**Hand-over note: benchtop indentation, scratch and wear tester**

I visited a firm that equips and calibrates coating laboratories. They want a benchtop XYZ gantry tester with a zoom camera: find a spot on a sample, press or drag a diamond on it, then look at the mark. They will take 40 a year. It is a premium instrument; accuracy and service count before price.

What they need:

- **Strong tests:** 400 N down and 200 N of drag. The diamonds have a plain 4 mm shank.
- **Fine tests:** up to 4 N. The diamonds have an M2 stud. Operators switch between both kinds several times a day and won't take anything apart for it.
- **Depth:** in strong tests the reading must not contain the frame's give, whatever the sample is made of.
- **Samples:** from thin coupons to blocks 130 mm high, up to 5 kg. Height changes a few times a day.
- **Motion:** 200 by 150 mm across the sample at 20 mm/s; 50 mm of powered vertical travel at 5 mm/s.
- **Same spot:** anything in the middle 60 by 60 mm must be reachable by the camera and by both kinds of test.
- **Optics:** their cameras are C-mount, their objectives have the RMS thread.
- **Place:** a laboratory bench with 620 mm of width, 650 mm of depth and 1,000 mm of height free, cable plugs not counted. 50 kg at most.
- **Supply:** their controller stands beside it and gives 24 V; 190 W at work. No two cables may fit each other's socket.
- **Safety:** one latching stop takes the force off all drives.
- **Dirt:** wear debris must stay out of the guides.

Our shop mills, turns, grinds, welds, prints, and cuts and bends sheet. Regular suppliers cast, mould, forge, extrude, harden, coat, and make springs and circuit boards.

---

## What the tests do to the frame

The strong test sets the structure: 400 N up on the tip and 200 N sideways. With 5 kg on the table, the sample plate carries 400 + 49 = 449 N. The fine test needs little force, but has to share the machine with a tip that could scratch its sample.

Height is the second problem. The tips must reach a bare plate and clear a 130 mm block, yet only 50 mm has to be powered.

## Choices that fix the layout

| Question | Chosen | Rejected, and why |
|---|---|---|
| What carries the heads? | Beam on two columns | One rear column of the same section takes the whole moment and leans twice as far |
| How to cover sample height? | Beam set by hand over 140 mm, plus 50 mm of powered Z | One long powered Z hangs the tip 130 mm lower on its guides: 200 N × 0.13 m = 26 N m more from drag |
| How to keep the idle tip clear? | Fine head on a 10 mm hand lift | Two fixed tips 60 mm apart: with 0.25 mm between their heights, 0.24° of sample tilt makes the idle one touch |
| Z motor | 50 W with 10:1 gearhead | Direct drive gives 0.9 × 2π × 0.16 N m / 2 mm = 450 N, too near 400 N |

The sample moves in X and Y. The lens stands 56 mm in front of the strong tip, and the Y stroke is centred between them. Lens and both tips share a field of ±47 mm in Y and −38 to +100 mm in X.

## Portal stiffness against mass

The columns are 50.8 mm square, 389 mm apart inside, tied twice at the rear. The tip is 191 mm in front of the column axes, so each column takes 400 × 191 / 2 = 38 N m. With the beam at its top, 458 mm up, a column leans 38,000 × 458 / (69,000 × 555,000) = 0.45 mrad, or 0.09 mm at the tip, ties ignored.

The beam is 490 × 145 × 25 mm and solid. Twist stiffness goes with the cube of thickness, so half the thickness would twist about eight times as much. Solid, it weighs 4.8 kg and adds an estimated 0.04 mm. I accept that mass.

I don't accept a front post tied to the right column. It would weigh 0.0508² × 0.6 × 2,700 = 4.2 kg, or 4.9 kg with its tie, screws and solid footing in the plinth, and bring the machine to 47.8 + 4.9 = 52.7 kg.

Columns and beam alone thus give about 0.13 mm at 400 N. The strong head therefore has a depth probe on the tip's own shaft, with a sprung foot on the sample. It reads tip against surface on any material, but not free of the head's tilt.

A gas spring of 130 to 155 N balances the beam with all that it carries, estimated at 139 N. Each clamp lever presses a bronze shoe on the rail: 4 N m / (0.2 × 6 mm) = 3.3 kN, on two faces at 0.12 = 800 N. Both together hold 1,600 N.

## Forces at each axis

| Axis | Needs | Has |
|---|---|---|
| X, Y | 200 N drag, 20 mm/s | 0.32 N m on a 2 mm lead: 900 N; 600 rpm |
| Z | 400 N, 5 mm/s | 1,000 N rated and 1,500 N at peak, limited for the screw's sake; 1,500 rpm at the motor; power-off brake |
| Fine tip | 4 N, plus 2.7 N to bend its leaves | piezo, 10 N |
| Fine lift | hold 4 N | lock screw: 0.1 N m / (0.2 × 3 mm) = 167 N, on two faces at 0.1 = 33 N |

X, Y and Z share one kit: size 15 rails with short blocks, 12 mm ball screw, paired angular-contact bearings at the motor and a floating bearing at the far end. Bearing block, nut housing and end support are the same piece on all three, so each runs at 120 a year. Limit sensors trip 1 mm past the working travel; rubber bumpers meet at 2 mm.

## Two heads that stay out of each other's way

**Strong head.** One hardened 8 mm shaft runs from the tip to a 400 N cell, in a ball bush under one leaf spring. The 200 N of drag acts 69 mm below the leaf and the bush sits 37 mm below it: 200 × 69 / 37 = about 370 N, against 880 N static. Disc springs hold the cell's seat with 460 N. At about 575 N a steel yoke meets the head and takes the rest of Z's thrust; the cell is safe to 600 N.

**Fine head.** The shaft hangs in two folded leaves, and the piezo pushes it down 0.5 mm, less under test load. Without voltage the tip draws back. Wound up 6 mm, this tip clears the strong one by 6.25 mm; wound down 4 mm, the strong tip is 4 mm clear after the approach.

**Microscope.** It has its own 20 mm focus stage. Raised, the objective is 14.5 mm above the strong tip. Wound down 20 mm, it focuses with the lowered fine tip still 2.1 mm clear.

## Pieces for 40 machines a year

Forty sets don't repay casting patterns or press tools, so nearly everything is cut from stock.

| Pieces | Material | Process and what it asks |
|---|---|---|
| Plinth, cheeks, axis plates, columns, ties, beam, brackets, head bodies | aluminium 6061-T6 | milled, anodised; round pocket corners, few set-ups |
| Deck parts, shell, rear panel, covers | aluminium 5052-H32 | laser-cut, some bent; inside radius equal to thickness |
| Strong tip's shaft | 100Cr6 | turned, hardened, ground |
| Overload plunger | 42CrMo4 | turned, hardened |
| Stop yoke, clamp bodies | C45 | milled |
| Bearing caps | S355 | laser-cut |
| Fine tip's shaft and holder | stainless 303 | turned |
| Leaf springs, 0.3 mm; their clamps | stainless 301; 304 | laser-cut |
| Clamp shoes | phosphor bronze | turned |
| Bumpers | NBR | laser-cut |
| Three circuit boards | FR4 | bought in to our layout |

Rails, screws, motors, load cells, gauges, piezo, both hand stages, bellows and optics are bought. The camera joint is C-mount, the objective's RMS.

## Leads, debris and the stop

Table cables roll in loops clamped at both ends. The head cables run up beside the right column, with slack for beam and Z. Oval holes with slit bushes pass the head leads with their plugs on. Pleated bellows close the table opening.

The rear panel has two D-sub sizes and four different round connectors. The stop button drops a two-channel relay, which takes torque off the drives, sets the Z brake and disables the piezo.

## Building it and getting back in

The order is plinth and electrics, X, Y, portal, beam, then Z and the heads, both built on the bench. Shims picked at assembly set the overload gap, spring load and gauge gap. Preamplifier, Z cover and deck go on late; the table top closes the job. The deck is split around the columns, so it comes off with the portal standing.

## Check against the brief

- **400 N down:** Z gives 1,000 N and the friction cell bears 1 kN upright. But at the far corner of the strong tip's own reach, 145 mm off the plate's middle, the test tips that cell with 400 × 0.145 = 58 N m. Its maker must state the moment it bears. To be tested.
- **200 N drag:** drives and tip guide meet it. On a 130 mm sample it puts 200 × 0.147 = 29 N m more on the friction cell under the table, for the same moment rating. To be tested.
- **Fine tests to 4 N, switching without dismantling:** met; the cell reads 4.8 N, and the change takes a lock screw and a knob.
- **Depth without frame give:** missed. The probe stands 7.7 mm in front of the tip, so the columns' lean alone adds 0.45 mrad × 7.7 mm = 3.5 µm. It needs a second probe opposite, to average the two; then to be tested.
- **Samples:** height met; at least 153 mm of room under the lower tip, and the strong tip reaches the bare plate. 5 kg met: 449 N with the test, against the friction cell's 1 kN.
- **Travels and speeds:** met, 200, 150 and 50 mm at 20, 20 and 5 mm/s.
- **Shared 60 mm square:** met. The fine tip can't reach the left 16 mm of the 108 mm plate.
- **Diamonds and optics:** met: 4 mm bore, M2, C-mount, RMS.
- **Bench space:** met, 554 × 569 × 880 mm over button, levers and sockets, with the beam at its top.
- **Mass, 50 kg:** not shown yet; estimated at 47.8 kg, too near the limit for an estimate. The solid beam's 4.8 kg is part of it. The bought parts' real weights must be summed before release, and the first machine must be weighed.
- **190 W:** not shown; three drives at an assumed 2 A, brake 0.3 A, the rest 1 A: 7.3 × 24 = 175 W. Peaks go higher: 3.5 A a drive makes 283 W. The currents must be worked out, and the buyer asked about the peak.
- **Sockets:** met on the rear panel, with six different ones. Inside, the three like drives take each other's plugs, and the two like read heads fit each other's ports; all these must be coded.
- **Stop, debris:** to be tested. The set Z brake keeps a pressed tip pressed; the buyer must be asked whether it may.
- **Cost:** not costed.

Other trade-offs: fine depth readings include frame give, which must be calibrated at the beam height in use. The lift has no position switch; the controller watches both cells instead, and so halts only once the idle tip has touched. A switch must be added. After moving it, the lens-to-tip offset needs a trial indent. Sideways, only the drives' current limit guards the strong head against a crash. X and Y can push 1,800 N; the limit must be set below what the bush bears, 880 × 37 / 69 = 470 N at the tip.

design.py (build123d, millimetres) builds the pieces and their assembly, and ends with product, the parts list, where each made piece names the folder of its shop programs. Part 1 of 4:

FILE: design.py
"""Benchtop indentation, scratch and wear tester: X/Y table, hand-set beam, motorised Z, two heads and a zoom microscope."""
import math
from collections import Counter

from build123d import *


UP, DOWN, FRONT, BACK, LEFT, RIGHT = (0, 0, 1), (0, 0, -1), (0, -1, 0), (0, 1, 0), (-1, 0, 0), (1, 0, 0)
SIDES = (-1, 1)
CUT = Mode.SUBTRACT

# ---------------------------------------------------------------- sizes: base
BASE_W, BASE_D = 520, 560
HALF_W, HALF_D = BASE_W / 2, BASE_D / 2
FOOT_GAP, FOOT_D, FOOT_H = 3, 30, 9
FEET = [(s * x, y) for s in SIDES for x, y in ((212, -232), (166, 236))]
PLINTH_T, PLINTH_SKIN, CORNER, POCKET_R = 28, 4, 4.5, 10
FLOOR = FOOT_GAP + PLINTH_T
PLINTH_ROWS = [(-268, -132), (-126, 9), (15, 140), (146, 268)]
PLINTH_POCKETS = ([(*sorted((s * 3, s * 142)), *row) for s in SIDES for row in PLINTH_ROWS]
                  + [(-246, -158, *row) for row in ((-208, -80), (-74, 50), (56, 188))]
                  + [(158, 246, *row) for row in ((-208, -52), (-46, 7), (13, 188))])
DECK_Z, DECK_T, DECK_HALF, DECK_FRONT, SEAM_X, SEAM_GAP = 160, 1.9, 258, -209, 193.8, 0.3
WALL_TOP = DECK_Z - DECK_T
KNEE_Z, SLOPE = 93, 45
BROW_Y = -HALF_D + (WALL_TOP - KNEE_Z) / math.tan(math.radians(SLOPE))
CHEEK_T, CHEEK_SKIN, CHEEK_BORDER = 9.5, 3, 16
CHEEK_X = HALF_W - CHEEK_T
PANEL_HALF, FLANGE, SHELL_T, REAR_T = CHEEK_X - 0.3, 23, 3.04, 1.9
DECK_EDGE_X, DECK_FRONT_Y, DECK_REAR_Y, SEAM_PITCH = 254, -203, 267, 11
DECK_SCREW_X = (-188, -61.5, 61.5)
TONGUE_X, TONGUE_Y = 168, 209.5  # corner plates close the deck behind the columns, so that it lifts off with the portal standing
CORNER_SCREW_X = -238
SEAMS = [(SEAM_X, -56), (SEAM_X, 183), (-TONGUE_X, 235), (TONGUE_X, 235)]
SEAM_PLATE = (23, 12, 3.04)
HATCH, HATCH_AT, HATCH_SCREW = (53, 90, 3.04), Pos(-214, 67, DECK_Z), (-9, 23)
HATCH_OPENING = (36, 30)
FLANGE_SCREW_X = (-120, -40, 40, 120)

# keypad, in the plane of the slope
KEYPAD_S, KEY_WINDOW, KEYPAD_PLATE = 46, (140, 60), (164, 83, 6)
KEYPAD_SCREW, KEY_D, KEY_STEP, KEY_XY, KEY_Z, KNOB_X = (75.5, 35.5), 18, 16.5, -33, 46, 13.5
KEYS = [(KEY_XY, KEY_STEP, 0), (KEY_XY - KEY_STEP, 0, 90), (KEY_XY, -KEY_STEP, 180), (KEY_XY + KEY_STEP, 0, 270), (KEY_Z, KEY_STEP, 0), (KEY_Z, -KEY_STEP, 180)]
KNOB_D, KNOB_H, KNOB_BORE, KNOB_SET_Z, KNOB_TURN, KNOB_POINTER = 19, 20, 14, 6, -8, (0, 1.7, 0.5)
BOARD_T, SPACER_H, POT_LUG, POT_LUGS = 1.6, 8, (1.8, 1.1), 4.8
KEYPAD_BOARD, KEYPAD_HOLES = (124, 78), [(x, s * 34) for x in (-52, -16, 46) for s in SIDES]
INTERFACE_BOARD, INTERFACE_HOLES = (110, 90), [(a * 50, b * 40) for a in SIDES for b in SIDES]
PREAMP_BOARD, PREAMP_HOLES = (92, 56), [(a * 41, b * 23) for a in SIDES for b in SIDES]
DRIVE, DRIVE_X, DRIVE_Y, DRIVE_EAR = (40, 80, 28), (-110, -20, 150), 205, 45
DRIVE_PLUGS, PLUG_H = {"supply": -24, "motor": 8, "feedback": 35}, 6
RELAY, RELAY_EAR, RELAY_PLUGS = (22.5, 100, 80), 56, {"stop": -30, "board": 30}
INTERFACE_PLUGS = {"supply": (30, 36), "control": (-24, 36), "x drive": (-47, 4), "y drive": (-47, -22), "z drive": (47, -22), "saddle": (-24, -12),
                   "signal": (-28, -37), "relay": (0, -38), "keypad": (24, -38), "heads": (47, 12)}
PREAMP_PLUGS = {"trunk": (-14, 20), "gauge line": (12, 20), "piezo line": (25, 20),
                "lamp": (-30, -20), "micro cell": (-20, -20), "probe": (-9, -20), "nano cell": (4, -20), "gauge": (16, -20), "piezo": (26, -20)}
KEYPAD_PLUG, JUNCTION, JUNCTION_HOLES = (14, -24), (50, 22, 12), 20
SOCKET_Z, POWER_X, USB_X, LINES_X, GAUGE_Z, PIEZO_Z, PANEL_HOLE = 62, 100, 182, 155, 112, 140, 16.2
ROUND_SOCKETS = [(POWER_X, SOCKET_Z), (USB_X, SOCKET_Z), (LINES_X, GAUGE_Z), (LINES_X, PIEZO_Z)]
# Control takes D-sub shell B and signals shell A, so that neither cable fits the other's socket: place, screw pitch, nose and rear-mount cut-out
DSUB_X, DSUB_PITCH, DSUB_NOSE, DSUB_CUT, DSUB_CUT_H = (42, -66), (47.04, 33.32), (38.4, 24.7), (42.5, 28.8), 11.4
JACK_POST, TAG = (4.75, 4.4, 5.5), (8, 0.8, 14)
VENT_X, VENT_Z, VENT = range(-96, 97, 12), 118, (4, 40)
STOP_AT = (-125, 80)  # in the right cheek, a hand's length from the keypad

# ---------------------------------------------------------------- sizes: parts that X, Y and Z share
RAIL_W, RAIL_H, RAIL_PITCH, RAIL_SUNK = 15, 12.5, 60, 5.3  # size 15 profile rail
SLIDE_W, SLIDE_L, SLIDE_H, SLIDE_GAP, SLIDE_HOLES = 34, 40, 24, 4.5, 26  # short size 15 block
RIB_H, RIB_IN, LIP, SCREW_W = 19, 8, 3, 21
DECK_W = RIB_H + SLIDE_H
SCREW_D, LEAD, JOURNAL, TAIL, DRIVE_END = 12, 2, 8, 6, 6  # 1202 ball screw
NUT_D, NUT_L, NUT_FLANGE, NUT_HOLES = 20, 23, 5, 14.5
HOUSING_L, HOUSING_W, HOUSING_LOW, HOUSING_HOLES = 28, 39, 6.5, (8, 14.5)
BLOCK_L, BLOCK_W, BLOCK_H, BLOCK_LIP, BLOCK_WALL, BLOCK_FLOOR = 62, 58, 41, 5, 8, 9
BLOCK_HOLES_U, BLOCK_HOLES_V = (24, 47), 22
BEARING, TAIL_BEARING, FLOAT = (8, 22, 7), (6, 19, 6), 0.3  # 708 angular-contact pair and 626
PAIR_L = 2 * BEARING[2]
SEAT_L = PAIR_L - 0.15  # the outer rings stand proud, so that the cap clamps them
CAP_T, CAP_W, CAP_V, CAP_HOLES, CAP_BORE = 4.76, 44, (-11.5, 16), 16.5, 15
SUPPORT_L, SUPPORT_W, SUPPORT_TOP, SUPPORT_FOOT, SUPPORT_HOLES, SUPPORT_DOWELS = 12, 44, (26, 35), 10, 17.2, 8
REGISTER = (-8, SLIDE_W / 2 + 2)  # from a block's middle to the pin that lies against its reference side
BUMPER = (21, 13, 5)
MOTOR_SQ, MOTOR_PILOT, MOTOR_PCD, MOTOR_SHAFT, MOTOR_FLANGE = 40, 30, 46, (8, 25), 5  # 40 mm servo flange
MOTOR_HOLE = MOTOR_PCD / 2 / math.sqrt(2)
MOTOR_L, BRAKE_MOTOR_L, MOTOR_SOCKETS, GEARHEAD_L, GEAR_RATIO, HUB_SCREW_Z = 82, 112, (42, 14), 52, 10, 40
COUPLING_U, COUPLING, COUPLING_SCREWS, FLAT, KEEPER = 24, (20, 26), (4.5, 21.5), 0.5, 12.8
SCALE_V, SCALE, READER, READER_HOLES = 25.3, (10, 12), (28, 10, 30), 9
SWITCH, SWITCH_EYE, SWITCH_HOLE = (24, 10, 5), 8, 6
TRIP, OVERTRAVEL = 1, 2  # past each end of the working travel the limit sensor trips, and then the bumper meets
PLATE_T = 10

# ---------------------------------------------------------------- sizes: table
TABLE_Y, X_TRAVEL, Y_TRAVEL = 12, 100, (87, 63)  # the Y stroke is centred between the lens and the tips, so that both reach 47 each way
Y_MIDDLE = (Y_TRAVEL[1] - Y_TRAVEL[0]) / 2
TABLE_BASE, TABLE_BASE_SCREWS = (340, 8), (150, 48)
SADDLE_U, LEDGE, CARRIER = (-155, 152), (-182, -82), (104, 146)  # the cables lie on a ledge along the saddle's front and right
JUNCTION_U, SADDLE_NOTCH_U, CARRIER_NOTCH_U = -87, -45, -44
CLIP_T, CLIP_L, CLIP_EAR, LOOP_CLIP, LEAD_CLIP = 2, 10, 6.5, (17, 5), (7, 3)  # cable clamps at both ends of the X and Y loops
LOOP_Y, LOOP_CLIP_X, LEAD_V, LEAD_CLIP_U = -159, (-30, -55), -65, (34, 46)
POST_UV, POST_H, BAR, BAR_END = (137, 46), 40, (12, 104, 10), 6
FRICTION_CELL, CELL_HOLES, PLATFORM, PLATFORM_HOLES, RISER = (70, 46, 29), (28, 8), (44, 40, 2), (15, 13), (70, 78, 4)
CELL_TOP = FRICTION_CELL[2] + PLATFORM[2]
BRIDGE, BRIDGE_SHELF = (340, 104, 15), (334, 80, 1)
BRIDGE_WEB, BRIDGE_LIP, BRIDGE_HOLES = 60, 12.4, 18  # the side bellows close under the bridge's lips
BRIDGE_TRAY, BRIDGE_SLOT, BRIDGE_FLOOR, BRIDGE_R = (326, 56), (228, 48), 4, 3.5  # the Y bellows have 3.5 of ledge and 0.5 of play a side
SAMPLE, SAMPLE_SCREWS, GRID = (108, 6.5), (27, 28.5), (16, 21.5, 5)
RIM, RIM_WALL, RIM_R = (334, 352, 20), 5, 4
RIM_SCREWS = (100, 120)
DECK_OPENING = (306, 290)
STRIP, STRIP_SCREWS, STRIP_SCREW_Z = (336, 19, 1.21), (-135, -45, 45, 135), 16.3
PLEATS, PLEAT_H, CLOTH = 14, 12.5, 0.2  # at the bumpers a side bellows has 28.8 mm and a Y bellows 39: 2 mm a pleat or more

# ---------------------------------------------------------------- sizes: portal and beam
COLUMN, COLUMN_X, COLUMN_FRONT, TOP_Z, EDGE = 50.8, 220, 194, 631, 2
COLUMN_Y = COLUMN_FRONT + COLUMN / 2
COLUMN_IN = COLUMN_X - COLUMN / 2
COLUMN_BOLTS = 14
RAIL_SEATS, SEAT_DEPTH = (RAIL_W + 0.05, RAIL_W + 0.3), 1  # the left rail is the master; the beam sets the right one parallel to it
RAIL_Y = COLUMN_FRONT + SEAT_DEPTH
TIE_H, TIE_T, TIE_FRONT, TIE_Z, TIE_SCREWS, TIE_OFFSET = 50, 19, 222, (606, 387.5), 13.5, 13.4
TIE_STEP, TIE_NOTCH, TIE_CORNER = (5, 6), (12.5, 8.4), 3
TIE_POCKET = (348, 40, 15)
BEAM, BEAM_Z, BEAM_CORNER, BEAM_SLIDES = (490, 25, 145), 475.5, 7, 51.5
BEAM_BACK = RAIL_Y - SLIDE_H
BEAM_FRONT = BEAM_BACK - BEAM[1]
BEAM_RAIL, BEAM_RAIL_Z, BEAM_RAIL_PITCH = 298, 428.5, 64  # cut and drilled to order
BEAM_UP, BEAM_DOWN = 14, 126
STOP_BLOCK, STOP_SCREW_X = (20, 12, 11), 235.5
CLAMP_L, CLAMP_V, CLAMP_HOLES, LEVER_W, SHOE = 28, (-17, 24), 11, 7.5, (10, 5)
LEVER_V = 26
LEVER_STUD = LEVER_V - RAIL_W / 2 - SHOE[1]
SPRING_X, SPRING_Y, SPRING_D, ROD_D, SPRING_MOUTH = -181, 200, 15, 6, 280
BALL_Z, BALL_OFFSET = (62, 552), 14
SPRING_BRACKET, BRACKET_SCREWS = (-195, -162, 533, 560), ((-188, -168), 540.5)
SPRING_FOOT = (24, 15, 40)
BUNDLE_X, BUNDLE_Y, STRAP_Z, BEAM_STRAP_X = 185.5, 207, 191, 95.5
GROMMET, STRAP_T, STRAP_EAR, STRAP_WALL = (10, 24), 1.5, 20, COLUMN_IN - BUNDLE_X

# ---------------------------------------------------------------- sizes: Z unit, heads and optics
Z_TRAVEL, Z_NUT, Z_SLIDES, Z_FLOOR = 50, 585, (-20, -111), 12
Z_BODY_U, Z_BODY_SCREWS = (-187, 89), ((-165, -55), 21)
Z_COVER, Z_COVER_T, Z_COVER_FRONT = (115, 613, 866), 1.9, 52
Z_BODY_W = Z_COVER[0] - 2 * Z_COVER_T
Z_COVER_SCREWS, Z_GROMMET_X, Z_GROMMET_Z = (625, 658), 37, 692
CARRIAGE_W, CARRIAGE_T, CARRIAGE_Z, CARRIAGE_MID, CARRIAGE_WINDOW = 108, 12, (420, 613), 528, (88, 492, 548)
# No edge comes within 25 mm of the Z cover's rim: what rides outside it ends at FINGER_Z, and the horns of carriage and front plate stay inside it
FINGER_Z, HORN_X, HORN_Z = Z_COVER[1] - 29, 44, 668
CARRIAGE_FRONT = BEAM_FRONT - Z_FLOOR - DECK_W - CARRIAGE_T
FRONT_PLATE_T, FRONT_PLATE_Z = 13, (394, 752)
SKIRT_T, PREAMP_Z, PREAMP_FORK = 4, 722, 36  # inside the Z cover all through the stroke
FRONT_Y = CARRIAGE_FRONT - FRONT_PLATE_T
HEAD_PLATE_T, HEAD_PLATE_X, HEAD_PLATE_TOP = 8, (-54, 84), 457
HEAD_Y = FRONT_Y - HEAD_PLATE_T
MICRO_X, NANO_X, TIP_Y, TIP_Z = 2, 62, 28, 336
NANO_TRAVEL = 0.5
NANO_TIP_Z = TIP_Z + NANO_TRAVEL / 2  # drawn back; the first half of the piezo's stroke is the approach
HEAD_BACK = HEAD_Y - TIP_Y
# The nano head rides on a lift stage behind the head plate, and stands between its stops. It is wound up and locked for a micro test, and down for a nano test
LIFT_DOWN, LIFT_UP, LIFT_LEAD, LIFT_GAP = 4, 6, 0.5, 1
NANO_Y = TIP_Y - LIFT_GAP
NANO_STAGE, NANO_SLIDE, STAGE_X, STAGE_END, LIFT_AXIS = (25, 10, 50), (25, 8, 36), 69.5, 2, 6.5
STAGE_HOLES, STAGE_DOWELS, NANO_SLIDE_HOLES, NANO_SLIDE_DOWELS = (9.5, 20), 10, (8, 13), 8
NANO_DOVETAIL, LOCK_Y, LOCK_STEM, LOCK_THREAD = ((4, 9), (6.5, 6.5), (6.5, 2.5)), 4.5, 10, 6
NANO_SLIDE_Z, NANO_SLIDE_FACE = STAGE_END + LIFT_DOWN + NANO_SLIDE[2] / 2, NANO_STAGE[1] + NANO_SLIDE[1]
BRACKET_LEG, BRACKET_R, FOOT_ROW_Z, FOOT_SCREWS, FOOT_DOWELS, KNOB_NOTCH_X = 12, 8.5, 381, 6, 13.5, 58
BRACKET_FOOT = LIFT_GAP + HEAD_PLATE_T + NANO_SLIDE_FACE + BRACKET_LEG
HEAD_W, HEAD_WALL, HEAD_Z, HEAD_ARM, HEAD_BOSS = 36, 10, (369, 439.5), (-7, 424, 434, 10), 13
BODY_SCREWS, ARM_SEAT, HEAD_EARTH = (11, (400.5, 429)), (6.03, 10, 4), (25, 388)
PIEZO, PIEZO_STACK, PIEZO_PAD, PIEZO_RISE = (50, 10, 19), 43, 4, 1.2  # 0.043 of stack x 17.5 / 1.2 gives 0.6 free and 0.5 against the leaves
LEAF_T, SHAFT, STUD, LEAF_SCREWS, LEAF_CLAMP = 0.3, (8, 27), 5.5, (12, 16.5), (HEAD_W, 6.4, 1.52)
LEAF_FRONT, LEAF_LEG, LEAF_BAR, LEAF_GAP = -24, 10, 11, 1
STUD_RELIEF, TIP_SEAT = 1.3, (4.03, 11)
SHAFT_TOP = HEAD_ARM[1] - PIEZO[2] - LEAF_T
SHAFT_LOW = SHAFT_TOP - SHAFT[1]
# The micro cell's button bears on a plunger that disc springs hold down with 460 N. At 575 N the yoke meets the head's arm and takes the rest of Z's thrust
WASHER, YOKE, YOKE_POST, OVERLOAD = (4.3, 9, 0.8), (23, -11, 5, 2), 3, 0.25
# Shims are picked at assembly, with the button on the plunger: first the washer under the cell, so that the yoke's posts stand 0.25 under the arm
# Then the washer under the yoke, so that the leaf lies flat, and last the spring shim, so that the yoke meets at 570 to 580 N
SPRING_SHIM = (6.2, 14, 0.5)
MICRO_CELL, PLUNGER_D, PLUNGER_THREAD = (16, 7.5), ARM_SEAT[0] - 0.08, 7.5
DISC, DISCS, DISC_H = (6.2, 12.5, 0.7), 6, 0.85  # DIN 2093 A 12.5, each 1.0 high when free
YOKE_Z = SHAFT_TOP + LEAF_T + WASHER[2]
YOKE_FLOOR = YOKE_Z + YOKE[3]
MICRO_CELL_Z, DISCS_Z = YOKE_FLOOR + WASHER[2], HEAD_ARM[1] - SPRING_SHIM[2] - DISCS * DISC_H
PLUNGER_Z, MICRO_STUD = MICRO_CELL_Z + MICRO_CELL[1], YOKE_FLOOR + 5 - SHAFT_TOP
NOSE_D, NOSE_Z, NOSE_SET_Z = 8.01, 346.5, 352  # 8 m5
BUSH, BUSH_Z = (NOSE_D - 0.005, 15, 24), 356
BUSH_SEAT, TOWER, LIFT_SPRING = BUSH[1] + 0.05, (28, -14, 12, 17.5), (8.3, 12, 1.5)
SENSOR_T, SENSOR_FRONT, SENSOR_BORE, SENSOR_SCREWS, SENSOR_DOWELS, RING_SCREWS = 5, -16, 17, (14, 25), 7, 11.5
SENSOR_Z = HEAD_Z[0] - SENSOR_T
# The depth probe rides on the tip's shaft, and its sprung foot rests on the sample, of whatever material. It stands parked; let down onto its collar, the foot leads the tip by 1 mm.
PROBE_D, PROBE_Z, PROBE_R, PROBE_TURN = 5, 342, 12, -40
PROBE_XY = (PROBE_R * math.cos(math.radians(PROBE_TURN)), PROBE_R * math.sin(math.radians(PROBE_TURN)))
PROBE_RANGE, PROBE_FOOT, PROBE_COLLAR, KEY_HOLE = 2, 23, 7, 5
PROBE_DROP = PROBE_Z - TIP_Z + PROBE_RANGE / 2
ARM_Z, ARM, ARM_T = SENSOR_Z + TOWER[3] + LIFT_SPRING[2], (-8, 14.5, -12.5, 7), 6
NANO_NOSE, NOSE_HOLE = (4.7, 341), (1.2, 347)
NANO_CELL_H, NANO_CELL_STUD, NANO_THREAD, NANO_DISC, TOMMY_D = 10, 3.5, 3, (11, SENSOR_Z + NANO_TRAVEL + 0.25), 2.2
# The washer over the nano cell is picked so that the cell tightens with its friction axis along X; the shim under it then sets the ring gauge's gap
GAP_SHIM = (3.2, 8, 0.4)
NANO_CELL_Z = SHAFT_LOW - LEAF_T - WASHER[2] - NANO_CELL_H
COVER_T, COVER_DEPTH, COVER_Z, MICRO_COVER_W, NANO_COVER_W, MICRO_NOTCH = 1.52, 57.5, (349, 418), 48, 56.5, (3, 364)
COVER_TOP, SEAM_ROOF = HEAD_Z[1] + COVER_T, 0.45
# Both ways for leads take their plugs; a slit bush goes round the leads afterwards
CABLE_X, CABLE_Z, CABLE_BUSH, BUSH_WALL, BUSH_NIP = 31, 413, (24, 12, HEAD_PLATE_T + SKIRT_T), 1.5, 0.3
OPTICS_CABLE, OPTICS_BUSH = (-4, 596), (18, 14, SKIRT_T)
SCOPE_Y, TUBE_D, LAMP_Z = -28, 42, 431
SCOPE_BRACKET, SCOPE_SCREW_X, SCOPE_SCREW_Z = (-39, 51, -2, 568, 608), (-33, 45), (598, 578)
SCOPE_CLAMP_H, SCOPE_EAR, SCOPE_CLAMP, PINCH_X, SLIT = 20, 12, (-25.5, 38.5, -28), 30.5, 1.6
# The microscope rides on a focus stage and stands raised, as for a test. Wound down by 15 to 20 (by 20 with the nano head down), its 50x objective focuses 0.38 under its nose with both tips clear.
FOCUS, FOCUS_SLIDE, FOCUS_TRAVEL, FOCUS_LEAD, FOCUS_AXIS, WORKING_GAP = (40, 12, 64), (42, 10, 40), 20, 0.5, -7.5, 0.38
FOCUS_HOLES, FOCUS_SLIDE_HOLES, SCOPE_STEP = (15.5, 22), (10, 56), 40
FOCUS_FACE = -FOCUS[1] - FOCUS_SLIDE[1]
OBJECTIVE_Z, COUPLER_Z, ZOOM_Z, TUBE_Z, RING_Z, CAMERA_Z = 350.5, 398, 410, 570, 714, 722

# ---------------------------------------------------------------- sizes: screws and dowels
# Set screws, and the screws of bearing caps, ball nuts and motors, go in with medium threadlocker.
PITCH = {2: 0.4, 2.5: 0.45, 3: 0.5, 4: 0.7, 5: 0.8, 6: 1, 8: 1.25}
CLEAR = {2: 2.4, 2.5: 2.9, 3: 3.4, 4: 4.5, 5: 5.5, 6: 6.6, 8: 9}
COUNTERBORE = {2.5: 5.2, 3: 6.5, 4: 8.2, 5: 10, 6: 11, 8: 15}
CAP_HEAD = {2: 3.8, 2.5: 4.5, 3: 5.5, 4: 7, 5: 8.5, 6: 10, 8: 13}
KEY_AF = {2: 1.5, 2.5: 2, 3: 2.5, 4: 3, 5: 4, 6: 5, 8: 6}
CLINCH = {3: (4.2, 6.3, 1.5), 4: (5.4, 7.9, 2)}
STANDARD = {"Cap screw": "ISO4762", "Button screw": "ISO7380", "Flat screw": "ISO10642", "Set screw": "ISO4026"}
DOWEL, DOWEL_PRESS, DOWEL_SLIP, DOWEL_PILOT = (4, 10), 3.98, 4.03, 3.8
LEAD_IN = 0.5


def frame(origin, z=UP, x=None):
    return Location(Plane(origin, x_dir=x, z_dir=z))


def point(place, *xyz):
    return [round(v, 3) for v in (place * Pos(*xyz)).position]


def way(place, direction):
    return [round(v, 4) for v in (place * Pos(*direction)).position - place.position]


def square(a, b):
    return [(i * a, j * b) for i in SIDES for j in SIDES]


class Fasteners:
    """A pattern of like fasteners. Both pieces that it joins take their holes from it."""
    count, patterns = Counter(), []

    def __init__(self, piece, bought, direction, points, within, body):
        self.piece, self.bought, self.body = piece, bought, body
        self.faces = [within * frame(p, direction) for p in points]
        self.way = way(within, direction)
        self.names = [f"{piece}-{self.count[piece] + k + 1}" for k in range(len(points))]
        self.count[piece] += len(points)
        self.patterns.append(self)


class Screws(Fasteners):
    """The points lie on the outer face; grip is the way from there to the thread, sunk the depth of the counterbore."""

    def __init__(self, kind, d, length, direction, points, grip, sunk=0, within=Pos(), body="frame"):
        super().__init__(f"{kind} M{d}x{length}", f"{STANDARD[kind]} M{d}x{length}", direction, points, within, body)
        self.kind, self.d, self.length, self.grip, self.sunk = kind, d, length, grip, sunk
        self.places = [face * Pos(0, 0, -sunk) for face in self.faces]


class Dowels(Fasteners):
    """The points lie in the joint; the pins are pressed into the piece below it."""

    def __init__(self, direction, points, host, within=Pos(), body="frame"):
        super().__init__("Dowel", "ISO2338 %dx%d" % DOWEL, direction, points, within, body)
        self.host, self.length = host, DOWEL[1]
        self.places = [face * Pos(0, 0, -DOWEL[1] / 2) for face in self.faces]


class ClinchNuts(Fasteners):
    """A nut behind the sheet for each screw of a pattern."""

    def __init__(self, screws, sheet, host):
        points = [point(face, 0, 0, -screws.grip - sheet) for face in screws.faces]
        super().__init__(f"Clinch nut M{screws.d}", f"CLINCH M{screws.d}", tuple(-v for v in screws.way), points, Pos(), "frame")
        self.d, self.sheet, self.host, self.length, self.places = screws.d, sheet, host, 2, self.faces


class Spacers(Fasteners):
    """Male-female hexagon spacers, standing on the points."""

    def __init__(self, d, height, direction, points, within=Pos(), body="frame"):
        super().__init__(f"Spacer M{d}x{height}", f"hexagon spacer M{d} x {height}, male-female", direction, points, within, body)
        self.d, self.length, self.grip, self.sunk, self.places = d, 2 * d - 1, 0, 0, self.faces


def places(piece):
    return [place for pattern in Fasteners.patterns if pattern.piece == piece for place in pattern.places]


# ---------------------------------------------------------------- where the pieces sit
PLINTH_AT = Pos(0, 0, FLOOR)
CHEEK_AT = {s: Pos(s * CHEEK_X, 0, FLOOR) for s in SIDES}
SHELL_AT, REAR_AT = Pos(0, -HALF_D, FLOOR), Pos(0, HALF_D, FLOOR)
DECK_AT, RIM_AT = Pos(0, 0, WALL_TOP), Pos(0, TABLE_Y, DECK_Z)
SEAM_AT = [Pos(x, y, WALL_TOP - SEAM_PLATE[2]) for x, y in SEAMS]
STRIP_AT = [RIM_AT * frame((s * (RIM[0] / 2 - RIM_WALL), 0, 0), (-s, 0, 0), (0, -s, 0)) for s in SIDES]
SLOPE_AT = Pos(0, -HALF_D, KNEE_Z) * Rot(SLOPE, 0, 0) * Pos(0, KEYPAD_S, 0)
KEYPAD_AT = SLOPE_AT * Pos(0, 0, -SHELL_T)
KEY_BOARD_AT = KEYPAD_AT * Pos(0, 0, -KEYPAD_PLATE[2] - SPACER_H - BOARD_T)
POT_AT = KEY_BOARD_AT * Pos(KNOB_X, 0, BOARD_T)
KNOB_AT = KEYPAD_AT * Pos(KNOB_X, 0, 1) * Rot(0, 0, KNOB_TURN)
INTERFACE_AT = Pos(70, 200, FLOOR + SPACER_H)
EARTH_AT = Pos(7.5, 248, FLOOR)
JACK_AT = [frame((x + s * pitch / 2, HALF_D, SOCKET_Z), BACK) for x, pitch in zip(DSUB_X, DSUB_PITCH) for s in SIDES]
RELAY_AT, BUTTON_AT = Pos(220, 105, FLOOR), frame((HALF_W, *STOP_AT), RIGHT)
DRIVE_AT = [Pos(x, DRIVE_Y, FLOOR) for x in DRIVE_X]
COLUMN_AT = {"Left column": Pos(-COLUMN_X, COLUMN_Y, FLOOR), "Right column": Pos(COLUMN_X, COLUMN_Y, FLOOR)}
TIE_AT = [Pos(0, TIE_FRONT, z) for z in TIE_Z]
STOP_BLOCK_AT = Pos(COLUMN_X, COLUMN_FRONT, BEAM_Z - BEAM_SLIDES - SLIDE_L / 2 - BEAM_DOWN - STOP_BLOCK[2] / 2)
BEAM_AT = Pos(0, BEAM_BACK, BEAM_Z)
GUIDE_AT = [frame((s * COLUMN_X, RAIL_Y, BEAM_Z), FRONT, (0, 0, -s)) for s in SIDES]  # x along the rail, y outward
BEAM_RAIL_AT = [frame((s * COLUMN_X, RAIL_Y, BEAM_RAIL_Z), FRONT, UP) for s in SIDES]
LEVER_AT = [frame((s * (COLUMN_X + LEVER_V), RAIL_Y - LEVER_W, BEAM_Z), (s, 0, 0), DOWN) for s in SIDES]
STRAP_AT = [Pos(BUNDLE_X, BUNDLE_Y, STRAP_Z), Pos(BEAM_STRAP_X, BEAM_BACK + STRAP_WALL, BEAM_Z - 25) * Rot(0, 0, -90)]
SPRING_BRACKET_AT = Pos(SPRING_X, BEAM_BACK, BALL_Z[1])
SPRING_FOOT_AT = Pos(SPRING_X, SPRING_Y - BALL_OFFSET, FLOOR)
CARRIAGE_AT, FRONT_PLATE_AT, HEAD_PLATE_AT = Pos(0, CARRIAGE_FRONT, CARRIAGE_MID), Pos(0, FRONT_Y, CARRIAGE_MID), Pos(0, HEAD_Y, FRONT_PLATE_Z[0])
PREAMP_AT = frame((0, FRONT_Y + SKIRT_T + SPACER_H + BOARD_T, PREAMP_Z), FRONT, RIGHT)
Z_COVER_AT, Z_BACK_AT = Pos(0, Z_COVER_FRONT, Z_COVER[1]), frame((0, BEAM_FRONT, Z_COVER[1]), BACK, LEFT)
HEAD_AT = [Pos(MICRO_X, TIP_Y, HEAD_Z[0]), Pos(NANO_X, NANO_Y, HEAD_Z[0])]
NANO_STAGE_AT, NANO_BRACKET_AT = Pos(STAGE_X, FRONT_Y, FRONT_PLATE_Z[0]), HEAD_AT[1] * Pos(0, HEAD_BACK, 0)
LIFT_SCREW_AT = NANO_STAGE_AT * Pos(0, LIFT_AXIS, NANO_STAGE[2])
LOCK_AT = NANO_STAGE_AT * frame((NANO_DOVETAIL[-1][0] + LOCK_STEM, LOCK_Y, NANO_STAGE[2] / 2), RIGHT)
ARM_AT = Pos(MICRO_X, TIP_Y, ARM_Z)
PROBE_AT = ARM_AT * Pos(*PROBE_XY, PROBE_Z - ARM_Z)
HEAD_EARTH_AT = frame((NANO_X - HEAD_W / 2, NANO_Y + HEAD_EARTH[0], HEAD_EARTH[1]), LEFT, FRONT)
COVER_AT = [at * Pos(0, HEAD_BACK - 0.5 - COVER_DEPTH, COVER_Z[0] - HEAD_Z[0]) for at in HEAD_AT]
FOCUS_AT, SCOPE_BRACKET_AT = Pos(0, FRONT_Y, FINGER_Z - FOCUS[2]), Pos(0, FRONT_Y, SCOPE_BRACKET[3])
SCOPE_CLAMP_AT = Pos(0, SCOPE_Y, SCOPE_BRACKET[4] - SCOPE_CLAMP_H)


def on_head(k, z, x=0):
    return HEAD_AT[k] * Pos(x, 0, z - HEAD_Z[0])


def rail_holes(length, pitch=RAIL_PITCH):
    count = int((length - 20) // pitch) + 1
    return [(k - (count - 1) / 2) * pitch for k in range(count)]


class Stage:
    """One ball-screw axis. In its frame x points to the motor, and z = 0 is the floor of the channel.

    Two pins in the moving plate square it to the blocks of one rail; register names that rail and the side of it."""

    def __init__(self, at, fixed, moving, turning, pieces, floor, plate, gauge, rail, slides, register, nut, travel, scaled):
        self.at, self.floor, self.gauge, self.rail, self.slides, self.nut = at, floor, gauge, rail, slides, nut
        self.range = [-travel[0] - OVERTRAVEL, travel[1] + OVERTRAVEL]
        (host, housing, carried), middle = pieces, nut + sum(self.range) / 2
        self.scale = scale = self.range[1] - self.range[0] + 24 if scaled else 0
        self.block = nut + self.range[1] + HOUSING_L / 2 + BUMPER[2] + BLOCK_LIP
        self.end = nut + self.range[0] - HOUSING_L / 2 - NUT_FLANGE - BUMPER[2]
        self.block_at, self.support_at = at * Pos(self.block, 0, 0), at * Pos(self.end, 0, 0)
        self.housing_at, self.plate_at = at * Pos(nut, 0, SCREW_W), at * Pos(0, 0, DECK_W)
        self.rails_at = [at * Pos(rail[0], s * gauge, RIB_H) for s in SIDES]
        self.slides_at = [at * Pos(u, s * gauge, RIB_H) for s in SIDES for u in slides]
        self.switches_at = [at * Pos(nut + s * (t + TRIP + HOUSING_L / 2 - SWITCH_EYE), 0, 0) * Rot(0, 0, 90 + 90 * s) for s, t in zip(SIDES, travel)]
        self.scale_at, self.reader_at = at * Pos(middle, SCALE_V, 0), at * Pos(nut, SCALE_V, DECK_W)
        self.motor_at = self.on_screw(self.block + BLOCK_L)
        top = DECK_W + plate
        on_base, on_plate = dict(within=at, body=fixed), dict(within=at, body=moving)
        self.rail_screws = Screws("Cap screw", 4, 16, UP, [(rail[0] + u, s * gauge, RIB_H + RAIL_H) for s in SIDES for u in rail_holes(rail[1])], RAIL_H, RAIL_SUNK, **on_base)
        self.block_screws = Screws("Cap screw", 4, 16, UP, [(self.block + u, s * BLOCK_HOLES_V, BLOCK_FLOOR) for s in SIDES for u in BLOCK_HOLES_U], BLOCK_FLOOR, **on_base)
        self.block_dowels = Dowels(UP, [(self.block + sum(BLOCK_HOLES_U) / 2, s * BLOCK_HOLES_V, 0) for s in SIDES], host, **on_base)
        self.support_screws = Screws("Cap screw", 4, 16, UP, [(self.end - SUPPORT_L / 2, s * SUPPORT_HOLES, SUPPORT_FOOT) for s in SIDES], SUPPORT_FOOT, **on_base)
        self.support_dowels = Dowels(UP, [(self.end - SUPPORT_L / 2, s * SUPPORT_DOWELS, 0) for s in SIDES], host, **on_base)
        self.cap_screws = Screws("Cap screw", 4, 20, LEFT, [(self.block - BLOCK_LIP, s * CAP_HOLES, SCREW_W) for s in SIDES], BLOCK_LIP + PAIR_L, 4.5, **on_base)
        self.keeper_screw = Screws("Button screw", 4, 6, LEFT, [(self.end - SUPPORT_L, 0, SCREW_W - KEEPER)], 0, **on_base)  # its head keeps the floating bearing in
        self.coupling_screws = Screws("Set screw", 3, 6, UP, [(self.block + COUPLING_U + u, 0, SCREW_W + d / 2 - FLAT + 6) for u, d in zip(COUPLING_SCREWS, (DRIVE_END, MOTOR_SHAFT[0]))], 0, within=at, body=turning)
        self.motor_screws = Screws("Cap screw", 4, 12, RIGHT, [(self.block + BLOCK_L + MOTOR_FLANGE, s * MOTOR_HOLE, SCREW_W + s * MOTOR_HOLE) for s in SIDES], MOTOR_FLANGE, **on_base)
        self.switch_screws = Screws("Flat screw", 3, 10, UP, [point(at.inverse() * p, SWITCH_HOLE, 0, SWITCH[2]) for p in self.switches_at], SWITCH[2], **on_base)
        self.nut_screws = Screws("Cap screw", 4, 12, LEFT, [(nut - HOUSING_L / 2 - NUT_FLANGE, s * NUT_HOLES, SCREW_W) for s in SIDES], NUT_FLANGE, **on_plate)
        self.slide_screws = Screws("Cap screw", 4, 10, UP, [(u, s * gauge + t * SLIDE_HOLES / 2, top) for s in SIDES for t in SIDES for u in slides], plate, plate - 5.5, **on_plate)
        self.housing_screws = Screws("Cap screw", 4, 12, UP, [(nut + u, v, top) for u, v in square(*HOUSING_HOLES)], plate, plate - 5.5, **on_plate)
        self.housing_dowels = Dowels(UP, [(nut, s * HOUSING_HOLES[1], DECK_W) for s in SIDES], housing, **on_plate)
        self.register_pins = Dowels(DOWN, [(u + REGISTER[0], register[0] * gauge + register[1] * REGISTER[1], DECK_W) for u in slides], carried, **on_plate)
        if scale:
            self.scale_screws = Screws("Cap screw", 3, 12, UP, [(middle + s * (scale / 2 - 4), SCALE_V, SCALE[1]) for s in SIDES], SCALE[1], 5, **on_base)
            self.reader_screws = Screws("Cap screw", 3, 12, UP, [(nut + s * READER_HOLES, SCALE_V, top) for s in SIDES], plate, 3.5, **on_plate)

    def on_screw(self, u):
        """A place on the screw's axis: z points to the motor, y away from the floor."""
        return self.at * frame((u, 0, SCREW_W), RIGHT, BACK)


X = Stage(frame((0, TABLE_Y, FLOOR + TABLE_BASE[1]), UP, LEFT), "frame", "saddle", "x screw", ("Table base-1", "Nut housing-1", "Saddle-1"), TABLE_BASE[1], PLATE_T,
          gauge=75, rail=(0, 320), slides=(-34, 34), register=(-1, -1), nut=-22, travel=(X_TRAVEL, X_TRAVEL), scaled=True)
Y = Stage(frame(point(X.at, 0, 0, DECK_W + PLATE_T), UP, BACK), "saddle", "carrier", "y screw", ("Saddle-1", "Nut housing-2", "Carrier-1"), PLATE_T, PLATE_T,
          gauge=48, rail=(Y_MIDDLE, 260), slides=(-30, 30), register=(-1, -1), nut=0, travel=Y_TRAVEL, scaled=True)
Z = Stage(frame((0, BEAM_FRONT - Z_FLOOR, Z_NUT), FRONT, UP), "beam", "carriage", "z screw", ("Z body-1", "Nut housing-3", "Z carriage-1"), Z_FLOOR, CARRIAGE_T,
          gauge=38, rail=(-84, 200), slides=Z_SLIDES, register=(1, -1), nut=0, travel=(Z_TRAVEL, 0), scaled=False)
STAGES = (X, Y, Z)
CELL_AT = Y.at * Pos(0, 0, DECK_W + PLATE_T)
TABLE_PLATE_AT = CELL_AT * Pos(0, 0, CELL_TOP + RISER[2])
SAMPLE_AT = TABLE_PLATE_AT * Pos(0, 0, SAMPLE[1])
BAR_AT = [Y.at * Pos(Y_MIDDLE + s * POST_UV[0], 0, RIB_H + POST_H) for s in SIDES]
BRIDGE_AT = Y.at * Pos(0, 0, RIB_H + POST_H + BAR[2])
JUNCTION_AT = Y.at * Pos(JUNCTION_U, LEDGE[1] + JUNCTION[1] / 2, 0)
LOOP_CLIP_AT = [Pos(x, LOOP_Y, z) * Rot(0, 0, 90) for x, z in zip(LOOP_CLIP_X, (Y.at.position.Z, FLOOR))]
LEAD_CLIP_AT = [at * Pos(u, LEAD_V, 0) * Rot(0, 0, s * 90) for at, u, s in zip((Y.at, CELL_AT), LEAD_CLIP_U, SIDES)]
Z_MOTOR_AT = Z.motor_at * Pos(0, 0, GEARHEAD_L) * Rot(0, 0, 90)

# ---------------------------------------------------------------- screw and dowel patterns
CHEEK_SCREWS = {s: Screws("Cap screw", 4, 30, DOWN, [(s * (HALF_W - 5.2), y, FOOT_GAP) for y in (-250, -85, 85, 250)], PLINTH_T, 6) for s in SIDES}
SHELL_SCREWS, REAR_SCREWS = (Screws("Cap screw", 4, 10, DOWN, [(x, s * (HALF_D - FLANGE + 7), FLOOR - PLINTH_SKIN) for x in FLANGE_SCREW_X], PLINTH_SKIN) for s in SIDES)
SEAM_L, SEAM_R = SEAM_X - SEAM_PITCH / 2, SEAM_X + SEAM_PITCH / 2
DECK_FRONT_SCREWS, DECK_REAR_SCREWS = (Screws("Button screw", 3, 8, UP, [(x, y, DECK_Z) for x in (*more, *DECK_SCREW_X, SEAM_L, SEAM_R)], DECK_T)
                                       for y, more in ((DECK_FRONT_Y, ()), (DECK_REAR_Y, (CORNER_SCREW_X,))))
DECK_SIDE_SCREWS = {s: Screws("Button screw", 3, 8, UP, [(s * DECK_EDGE_X, y, DECK_Z) for y in rows], DECK_T) for s, rows in ((-1, (-147, 22, 195)), (1, (DECK_FRONT_Y, -48, 110, DECK_REAR_Y)))}
SEAM_SCREWS = {name: Screws("Button screw", 3, 6, UP, [(x + side * math.copysign(SEAM_PITCH / 2, x), y, DECK_Z) for x, y in seams], DECK_T)
               for name, side, seams in (("Deck", -1, SEAMS), ("Deck strip", 1, SEAMS[:2]), ("Left corner", 1, SEAMS[2:3]), ("Right corner", 1, SEAMS[3:]))}
HATCH_SCREWS = Screws("Cap screw", 4, 8, UP, [(HATCH_SCREW[0], s * HATCH_SCREW[1], HATCH[2]) for s in SIDES], HATCH[2], within=HATCH_AT)
SHELL_NUTS = [ClinchNuts(s, SHELL_T, "Front shell-1") for s in (SHELL_SCREWS, DECK_FRONT_SCREWS)]
REAR_NUTS = [ClinchNuts(s, REAR_T, "Rear panel-1") for s in (REAR_SCREWS, DECK_REAR_SCREWS)]
HATCH_NUTS = ClinchNuts(HATCH_SCREWS, DECK_T, "Deck-1")
RIM_FIXING = Screws("Cap screw", 2.5, 8, DOWN, [(x, y, -DECK_T) for x, y in square(RIM_SCREWS[0], (RIM[1] - RIM_WALL) / 2) + square((RIM[0] - RIM_WALL) / 2, RIM_SCREWS[1])], DECK_T, within=RIM_AT)
STRIP_FIXING = [Screws("Button screw", 2.5, 6, UP, [(x, STRIP_SCREW_Z, STRIP[2]) for x in STRIP_SCREWS], STRIP[2], within=at) for at in STRIP_AT]
KEYPAD_FIXING = Screws("Flat screw", 4, 8, UP, [(i * KEYPAD_SCREW[0], s * KEYPAD_SCREW[1], 0) for i in (-1, 0, 1) for s in SIDES], SHELL_T, within=SLOPE_AT)
KEY_SPACERS = Spacers(3, SPACER_H, DOWN, [(x, y, -KEYPAD_PLATE[2]) for x, y in KEYPAD_HOLES], KEYPAD_AT)
KEY_BOARD_SCREWS = Screws("Cap screw", 3, 6, DOWN, [(x, y, 0) for x, y in KEYPAD_HOLES], BOARD_T, within=KEY_BOARD_AT)
KNOB_SCREW = Screws("Set screw", 3, 6, LEFT, [(-9, 0, KNOB_SET_Z)], 0, within=KNOB_AT, body="knob")
INTERFACE_SPACERS = Spacers(3, SPACER_H, UP, [(x, y, -SPACER_H) for x, y in INTERFACE_HOLES], INTERFACE_AT)
INTERFACE_SCREWS = Screws("Cap screw", 3, 6, UP, [(x, y, BOARD_T) for x, y in INTERFACE_HOLES], BOARD_T, within=INTERFACE_AT)
DRIVE_SCREWS = Screws("Cap screw", 3, 8, UP, [(x, DRIVE_Y + s * DRIVE_EAR, FLOOR + 3) for x in DRIVE_X for s in SIDES], 3)
RELAY_SCREWS = Screws("Cap screw", 3, 8, UP, [(0, s * RELAY_EAR, 3) for s in SIDES], 3, within=RELAY_AT)
EARTH_SCREW = Screws("Button screw", 4, 6, UP, [(0, 0, TAG[1])], TAG[1], within=EARTH_AT)
BASE_SCREWS = Screws("Cap screw", 6, 20, UP, [(u, v, 0) for u, v in square(*TABLE_BASE_SCREWS)], TABLE_BASE[1], within=X.at)
BASE_DOWELS = Dowels(UP, [(0, s * TABLE_BASE_SCREWS[1], -TABLE_BASE[1]) for s in SIDES], "Plinth-1", X.at)
BRIDGE_POSTS = Spacers(4, POST_H, UP, [(Y_MIDDLE + u, v, RIB_H) for u, v in square(*POST_UV)], Y.at, "saddle")
BAR_SCREWS = [Screws("Flat screw", 4, 12, UP, [(0, s * POST_UV[1], BAR_END) for s in SIDES], BAR_END, within=at, body="saddle") for at in BAR_AT]

BRIDGE_SCREWS = Screws("Flat screw", 4, 12, UP, [(Y_MIDDLE + u, v, BRIDGE_FLOOR) for u, v in square(POST_UV[0], BRIDGE_HOLES)], BRIDGE_FLOOR, within=BRIDGE_AT, body="saddle")
CELL_SCREWS = Screws("Cap screw", 4, 16, UP, [(u, v, FRICTION_CELL[2]) for u, v in square(*CELL_HOLES)], FRICTION_CELL[2], 20, CELL_AT, "carrier")
TABLE_FIXING = Screws("Flat screw", 5, 20, UP, [(u, v, SAMPLE[1]) for u, v in square(*PLATFORM_HOLES)], SAMPLE[1] + RISER[2], within=TABLE_PLATE_AT, body="carrier")
SAMPLE_FIXING = Screws("Flat screw", 5, 16, UP, [(u, v, SAMPLE[1]) for u, v in square(*SAMPLE_SCREWS)], SAMPLE[1], within=SAMPLE_AT, body="carrier")
LOOP_CLIP_SCREWS, LEAD_CLIP_SCREWS = ([Screws("Cap screw", 3, 8, UP, [(size[0] / 2 + CLIP_EAR, 0, CLIP_T)], CLIP_T, within=at, body=body) for at, body in zip(ends, ("saddle", other))]
                                      for size, ends, other in ((LOOP_CLIP, LOOP_CLIP_AT, "frame"), (LEAD_CLIP, LEAD_CLIP_AT, "carrier")))
COLUMN_SCREWS = {name: Screws("Cap screw", 8, 35, DOWN, [(x, y, -PLINTH_T) for x, y in square(COLUMN_BOLTS, COLUMN_BOLTS)], PLINTH_T, 9, at) for name, at in COLUMN_AT.items()}
COLUMN_DOWELS = {name: Dowels(UP, [(0, s * COLUMN_BOLTS, 0) for s in SIDES], "Plinth-1", at) for name, at in COLUMN_AT.items()}
TIE_FIXING = {s: Screws("Cap screw", 6, 50, (s, 0, 0), [(s * (COLUMN_X + COLUMN / 2), COLUMN_Y + TIE_OFFSET, z + t * TIE_SCREWS) for z in TIE_Z for t in SIDES], COLUMN, 12) for s in SIDES}
BEAM_RAIL_SCREWS = [Screws("Cap screw", 4, 16, UP, [(u, 0, RAIL_H) for u in rail_holes(BEAM_RAIL, BEAM_RAIL_PITCH)], RAIL_H, RAIL_SUNK, at) for at in BEAM_RAIL_AT]
STOP_BLOCK_SCREWS = Screws("Cap screw", 3, 16, FRONT, [(s * STOP_BLOCK[0] / 4, -STOP_BLOCK[1], 0) for s in SIDES], STOP_BLOCK[1], 3.5, STOP_BLOCK_AT)
STOP_SCREW = Screws("Cap screw", 8, 12, FRONT, [(STOP_SCREW_X, COLUMN_FRONT, BEAM_Z + BEAM_SLIDES + SLIDE_L / 2 + BEAM_UP + CAP_HEAD[8] / 2)], 0)
STRAP_SCREWS = [Screws("Button screw", 4, 8, LEFT, [(STRAP_WALL - STRAP_T, STRAP_EAR, 0)], STRAP_T, within=at, body=body) for at, body in zip(STRAP_AT, ("frame", "beam"))]
JUNCTION_SCREWS = Screws("Cap screw", 3, 16, UP, [(s * JUNCTION_HOLES, 0, JUNCTION[2]) for s in SIDES], JUNCTION[2], 3, JUNCTION_AT, "saddle")
BEAM_SCREWS = Screws("Cap screw", 4, 25, FRONT, [(s * COLUMN_X + x, BEAM_FRONT, BEAM_Z + z) for s in SIDES for x, z in square(SLIDE_HOLES / 2, BEAM_SLIDES)], BEAM[1], 4.5, body="beam")
BEAM_PINS = Dowels(BACK, [(REGISTER[1] - COLUMN_X, BEAM_BACK, BEAM_Z + s * BEAM_SLIDES + REGISTER[0]) for s in SIDES], "Beam-1", body="beam")  # against the left blocks
CLAMP_SCREWS = Screws("Cap screw", 4, 25, FRONT, [(s * COLUMN_X + t * CLAMP_HOLES, BEAM_FRONT, BEAM_Z) for s in SIDES for t in SIDES], BEAM[1], 5.5, body="beam")
SPRING_BRACKET_SCREWS = Screws("Cap screw", 4, 16, BACK, [(x, SPRING_Y - BALL_OFFSET, BRACKET_SCREWS[1]) for x in BRACKET_SCREWS[0]], SPRING_Y - BALL_OFFSET - BEAM_BACK, 4.5, body="beam")
SPRING_FOOT_SCREWS = Screws("Cap screw", 4, 12, DOWN, [(s * 7, -SPRING_FOOT[1] / 2, -PLINTH_SKIN) for s in SIDES], PLINTH_SKIN, within=SPRING_FOOT_AT)
Z_BODY_FIXING = Screws("Cap screw", 5, 16, UP, [(u, s * Z_BODY_SCREWS[1], 0) for u in Z_BODY_SCREWS[0] for s in SIDES], Z_FLOOR, 5.5, Z.at, "beam")
Z_BODY_DOWELS = Dowels(UP, [(u, 0, -Z_FLOOR) for u in (-170, -100)], "Beam-1", Z.at, "beam")
Z_MOTOR_SCREWS = Screws("Cap screw", 4, 12, UP, [(s * MOTOR_HOLE, s * MOTOR_HOLE, MOTOR_FLANGE) for s in SIDES], MOTOR_FLANGE, within=Z_MOTOR_AT, body="beam")
HUB_SCREW = Screws("Set screw", 3, 4, RIGHT, [(MOTOR_SHAFT[0] / 2 - FLAT + 4, 0, HUB_SCREW_Z)], 0, within=Z.motor_at, body="z rotor")
Z_COVER_FIXING = [Screws("Button screw", 3, 8, (s, 0, 0), [(s * Z_COVER[0] / 2, BEAM_FRONT - Z_FLOOR / 2, z) for z in Z_COVER_SCREWS], Z_COVER_T, body="beam") for s in SIDES]
Z_BACK_FIXING = Screws("Button screw", 3, 8, BACK, [(s * 38, BEAM_FRONT + Z_COVER_T, z) for s in SIDES for z in Z_COVER_SCREWS], Z_COVER_T, body="beam")
FRONT_PLATE_SCREWS = Screws("Cap screw", 5, 16, FRONT, [(s * x, FRONT_Y, z) for s in SIDES for x, z in ((40, 606), (34, 427))], FRONT_PLATE_T, 5.5, body="carriage")
FRONT_PLATE_DOWELS = Dowels(FRONT, [(-20, CARRIAGE_FRONT, z) for z in (427, 606)], "Z carriage-1", body="carriage")
HEAD_PLATE_SCREWS = Screws("Flat screw", 5, 16, FRONT, [(-46, HEAD_Y, 436), (-2, HEAD_Y, 447), (46, HEAD_Y, 447)], HEAD_PLATE_T, body="carriage")
HEAD_PLATE_DOWELS = Dowels(FRONT, [(x, FRONT_Y, z) for x, z in ((-16, 402), (35, 445))], "Front plate-1", body="carriage")
PREAMP_SPACERS = Spacers(3, SPACER_H, DOWN, [(x, y, BOARD_T + SPACER_H) for x, y in PREAMP_HOLES], PREAMP_AT, "carriage")
PREAMP_SCREWS = Screws("Cap screw", 3, 6, DOWN, [(x, y, 0) for x, y in PREAMP_HOLES], BOARD_T, within=PREAMP_AT, body="carriage")
FOCUS_SCREWS = Screws("Cap screw", 4, 16, BACK, [(x, FRONT_PLATE_T, FOCUS[2] / 2 + z) for x, z in square(*FOCUS_HOLES)], FRONT_PLATE_T, 4.5, FOCUS_AT, "carriage")
FOCUS_DOWELS = Dowels(FRONT, [(s * FOCUS_HOLES[0], 0, FOCUS[2] / 2) for s in SIDES], "Front plate-1", FOCUS_AT, "carriage")
SCOPE_BRACKET_SCREWS = Screws("Cap screw", 5, 16, FRONT, [(s * FOCUS_SLIDE_HOLES[0], FOCUS_FACE - 10, FOCUS_SLIDE_HOLES[1]) for s in SIDES], 10, within=FOCUS_AT, body="scope")
SCOPE_CLAMP_SCREWS = Screws("Cap screw", 6, 20, FRONT, [(x, SCOPE_BRACKET[2] - SCOPE_EAR, SCOPE_SCREW_Z[0]) for x in SCOPE_SCREW_X], SCOPE_EAR, body="scope")
PINCH_SCREW = Screws("Cap screw", 5, 30, FRONT, [(PINCH_X, SCOPE_CLAMP[2], SCOPE_CLAMP_H / 2)], -SCOPE_CLAMP[2], 8, SCOPE_CLAMP_AT, "scope")
# The micro head's lower screws pass through the front plate too, so that the test load can't peel the head plate off it. They are reached from behind with Z run down
THROUGH_SCREWS = Screws("Cap screw", 4, 25, BACK, [(MICRO_X + s * BODY_SCREWS[0], CARRIAGE_FRONT, BODY_SCREWS[1][0]) for s in SIDES], FRONT_PLATE_T + HEAD_PLATE_T, 2.5, body="carriage")
HEAD_EARTH_SCREW = Screws("Button screw", 4, 6, UP, [(0, 0, TAG[1])], TAG[1], within=HEAD_EARTH_AT, body="nano head")
NOSE_SCREW = Screws("Set screw", 2, 3, LEFT, [(-5, 0, 0)], 0, within=on_head(0, NOSE_SET_Z), body="carriage")
ARM_SCREW = Screws("Set screw", 3, 4, LEFT, [(-NOSE_D / 2 - 4, 0, ARM_T / 2)], 0, within=ARM_AT, body="carriage")
PROBE_SCREW = Screws("Set screw", 3, 6, LEFT, [(PROBE_XY[0] - PROBE_D / 2 - 6, PROBE_XY[1], ARM_T / 2)], 0, within=ARM_AT, body="carriage")  # brass-tipped
RING_FIXING = Screws("Cap screw", 2.5, 8, DOWN, [(0, s * RING_SCREWS, -4) for s in SIDES], 4, within=on_head(1, SENSOR_Z), body="nano head")


class Head:
    """The screws and dowels of a head. The micro shaft runs in a ball bush under one leaf; the nano shaft hangs in two leaves."""

    def __init__(self, k):
        here, z0 = dict(within=HEAD_AT[k], body="nano head" if k else "carriage"), HEAD_Z[0]
        clamp, leaf = LEAF_CLAMP[2] + LEAF_T, [(s * LEAF_SCREWS[0], LEAF_SCREWS[1]) for s in SIDES]
        seat = (0, 0, HEAD_ARM[2] - ARM_SEAT[2] - z0)
        if k:
            self.body_screws = Screws("Cap screw", 4, 40, BACK, [(s * FOOT_SCREWS, HEAD_BACK + BRACKET_FOOT, FOOT_ROW_Z - z0) for s in SIDES], BRACKET_FOOT, 5.5, **here)
            self.body_dowels = Dowels(FRONT, [(s * FOOT_DOWELS, HEAD_BACK, FOOT_ROW_Z - z0) for s in SIDES], "Nano bracket-1", **here)
        else:
            self.body_screws = Screws("Cap screw", 4, 10, BACK, [(s * BODY_SCREWS[0], HEAD_BACK + HEAD_PLATE_T, BODY_SCREWS[1][1] - z0) for s in SIDES], HEAD_PLATE_T, 4.5, **here)
            self.body_dowels = Dowels(FRONT, [(0, HEAD_BACK, 416 - z0 + s * 10) for s in SIDES], "Head plate-1", **here)
        self.top_screw = Screws("Cap screw", 5, 10, UP, [seat], seat[2] + z0 - HEAD_ARM[1], **here) if k else Screws("Button screw", 4, 6, UP, [seat], 0, **here)
        self.upper_screws = Screws("Cap screw", 2.5, 6, UP, [(*p, SHAFT_TOP + clamp - z0) for p in leaf], clamp, **here)
        if k:
            self.lower_screws = Screws("Cap screw", 2.5, 6, DOWN, [(*p, SHAFT_LOW - clamp - z0) for p in leaf], clamp, **here)
        self.sensor_screws = Screws("Cap screw", 3, 10, DOWN, [(s * SENSOR_SCREWS[0], SENSOR_SCREWS[1], -SENSOR_T) for s in SIDES], SENSOR_T, **here)
        self.sensor_dowels = Dowels(DOWN, [(s * SENSOR_DOWELS, SENSOR_SCREWS[1], 0) for s in SIDES], f"Head body-{k + 1}", **here)
        self.cover_screws = Screws("Button screw", 3, 6, UP, [(s * 4, HEAD_BACK - HEAD_WALL / 2 - 1, COVER_TOP - z0) for s in SIDES], COVER_T, **here)


HEADS = [Head(0), Head(1)]
STAGE_FIXING = Screws("Cap screw", 3, 10, FRONT, [(x, -HEAD_PLATE_T, NANO_STAGE[2] / 2 + z) for x, z in square(*STAGE_HOLES)], HEAD_PLATE_T, 3.5, NANO_STAGE_AT, "carriage")
STAGE_PINS = Dowels(BACK, [(-STAGE_HOLES[0], 0, NANO_STAGE[2] / 2 + s * STAGE_DOWELS) for s in SIDES], "Head plate-1", NANO_STAGE_AT, "carriage")
NANO_BRACKET_SCREWS = Screws("Cap screw", 3, 12, BACK, [(x, NANO_SLIDE_FACE + BRACKET_LEG, NANO_SLIDE_Z + z) for x, z in square(*NANO_SLIDE_HOLES)], BRACKET_LEG, 5, NANO_STAGE_AT, "nano head")
NANO_BRACKET_PINS = Dowels(FRONT, [(0, NANO_SLIDE_FACE, NANO_SLIDE_Z + s * NANO_SLIDE_DOWELS) for s in SIDES], "Nano bracket-1", NANO_STAGE_AT, "nano head")


# ---------------------------------------------------------------- features
def block(x0, x1, y0, y1, z0, z1, mode=Mode.ADD):
    with Locations(((x0 + x1) / 2, (y0 + y1) / 2, (z0 + z1) / 2)):
        Box(abs(x1 - x0), abs(y1 - y0), abs(z1 - z0), mode=mode)


def slab(length, width, z0, z1, radius=0, at=(0, 0), plane=Plane.XY, mode=Mode.ADD):
    """A rectangle with round corners, extruded from z0 to z1 of the plane."""
    with BuildSketch(plane.offset(z0)) as outline:
        with Locations(at):
            if 2 * radius >= min(length, width):
                SlotOverall(max(length, width), min(length, width), rotation=90 * (width > length))
            elif radius:
                RectangleRounded(length, width, radius)
            else:
                Rectangle(length, width)
    extrude(outline.sketch, amount=z1 - z0, dir=plane.z_dir, mode=mode)


def pocket(x0, x1, y0, y1, z0, z1, radius, plane=Plane.XY):
    slab(abs(x1 - x0), abs(y1 - y0), z0, z1, radius, ((x0 + x1) / 2, (y0 + y1) / 2), plane, CUT)


def prism(corners, z0, z1, plane=Plane.XY, mode=Mode.ADD):
    """A polygon, extruded from z0 to z1 of the plane; a corner's third number is its radius."""
    with BuildSketch(plane.offset(z0)) as outline:
        Polygon(*[c[:2] for c in corners], align=None)
        for c in corners:
            if len(c) > 2:
                fillet(outline.vertices().sort_by_distance((c[0], c[1], 0))[0], c[2])
    extrude(outline.sketch, amount=z1 - z0, dir=plane.z_dir, mode=mode)


def turned(profile, mode=Mode.ADD):
    """A profile of (radius, z), revolved about z."""
    with BuildSketch(Plane.XZ) as section:
        Polygon(*profile, align=None)
    revolve(section.sketch, Axis.Z, mode=mode)


def rod(d, z0, z1, at=(Pos(),), mode=Mode.ADD):
    with Locations(*[place * Pos(0, 0, (z0 + z1) / 2) for place in at]):
        Cylinder(d / 2, abs(z1 - z0), mode=mode)


def bore(d, z0, z1, at=(Pos(),)):
    rod(d, z0, z1, at, CUT)
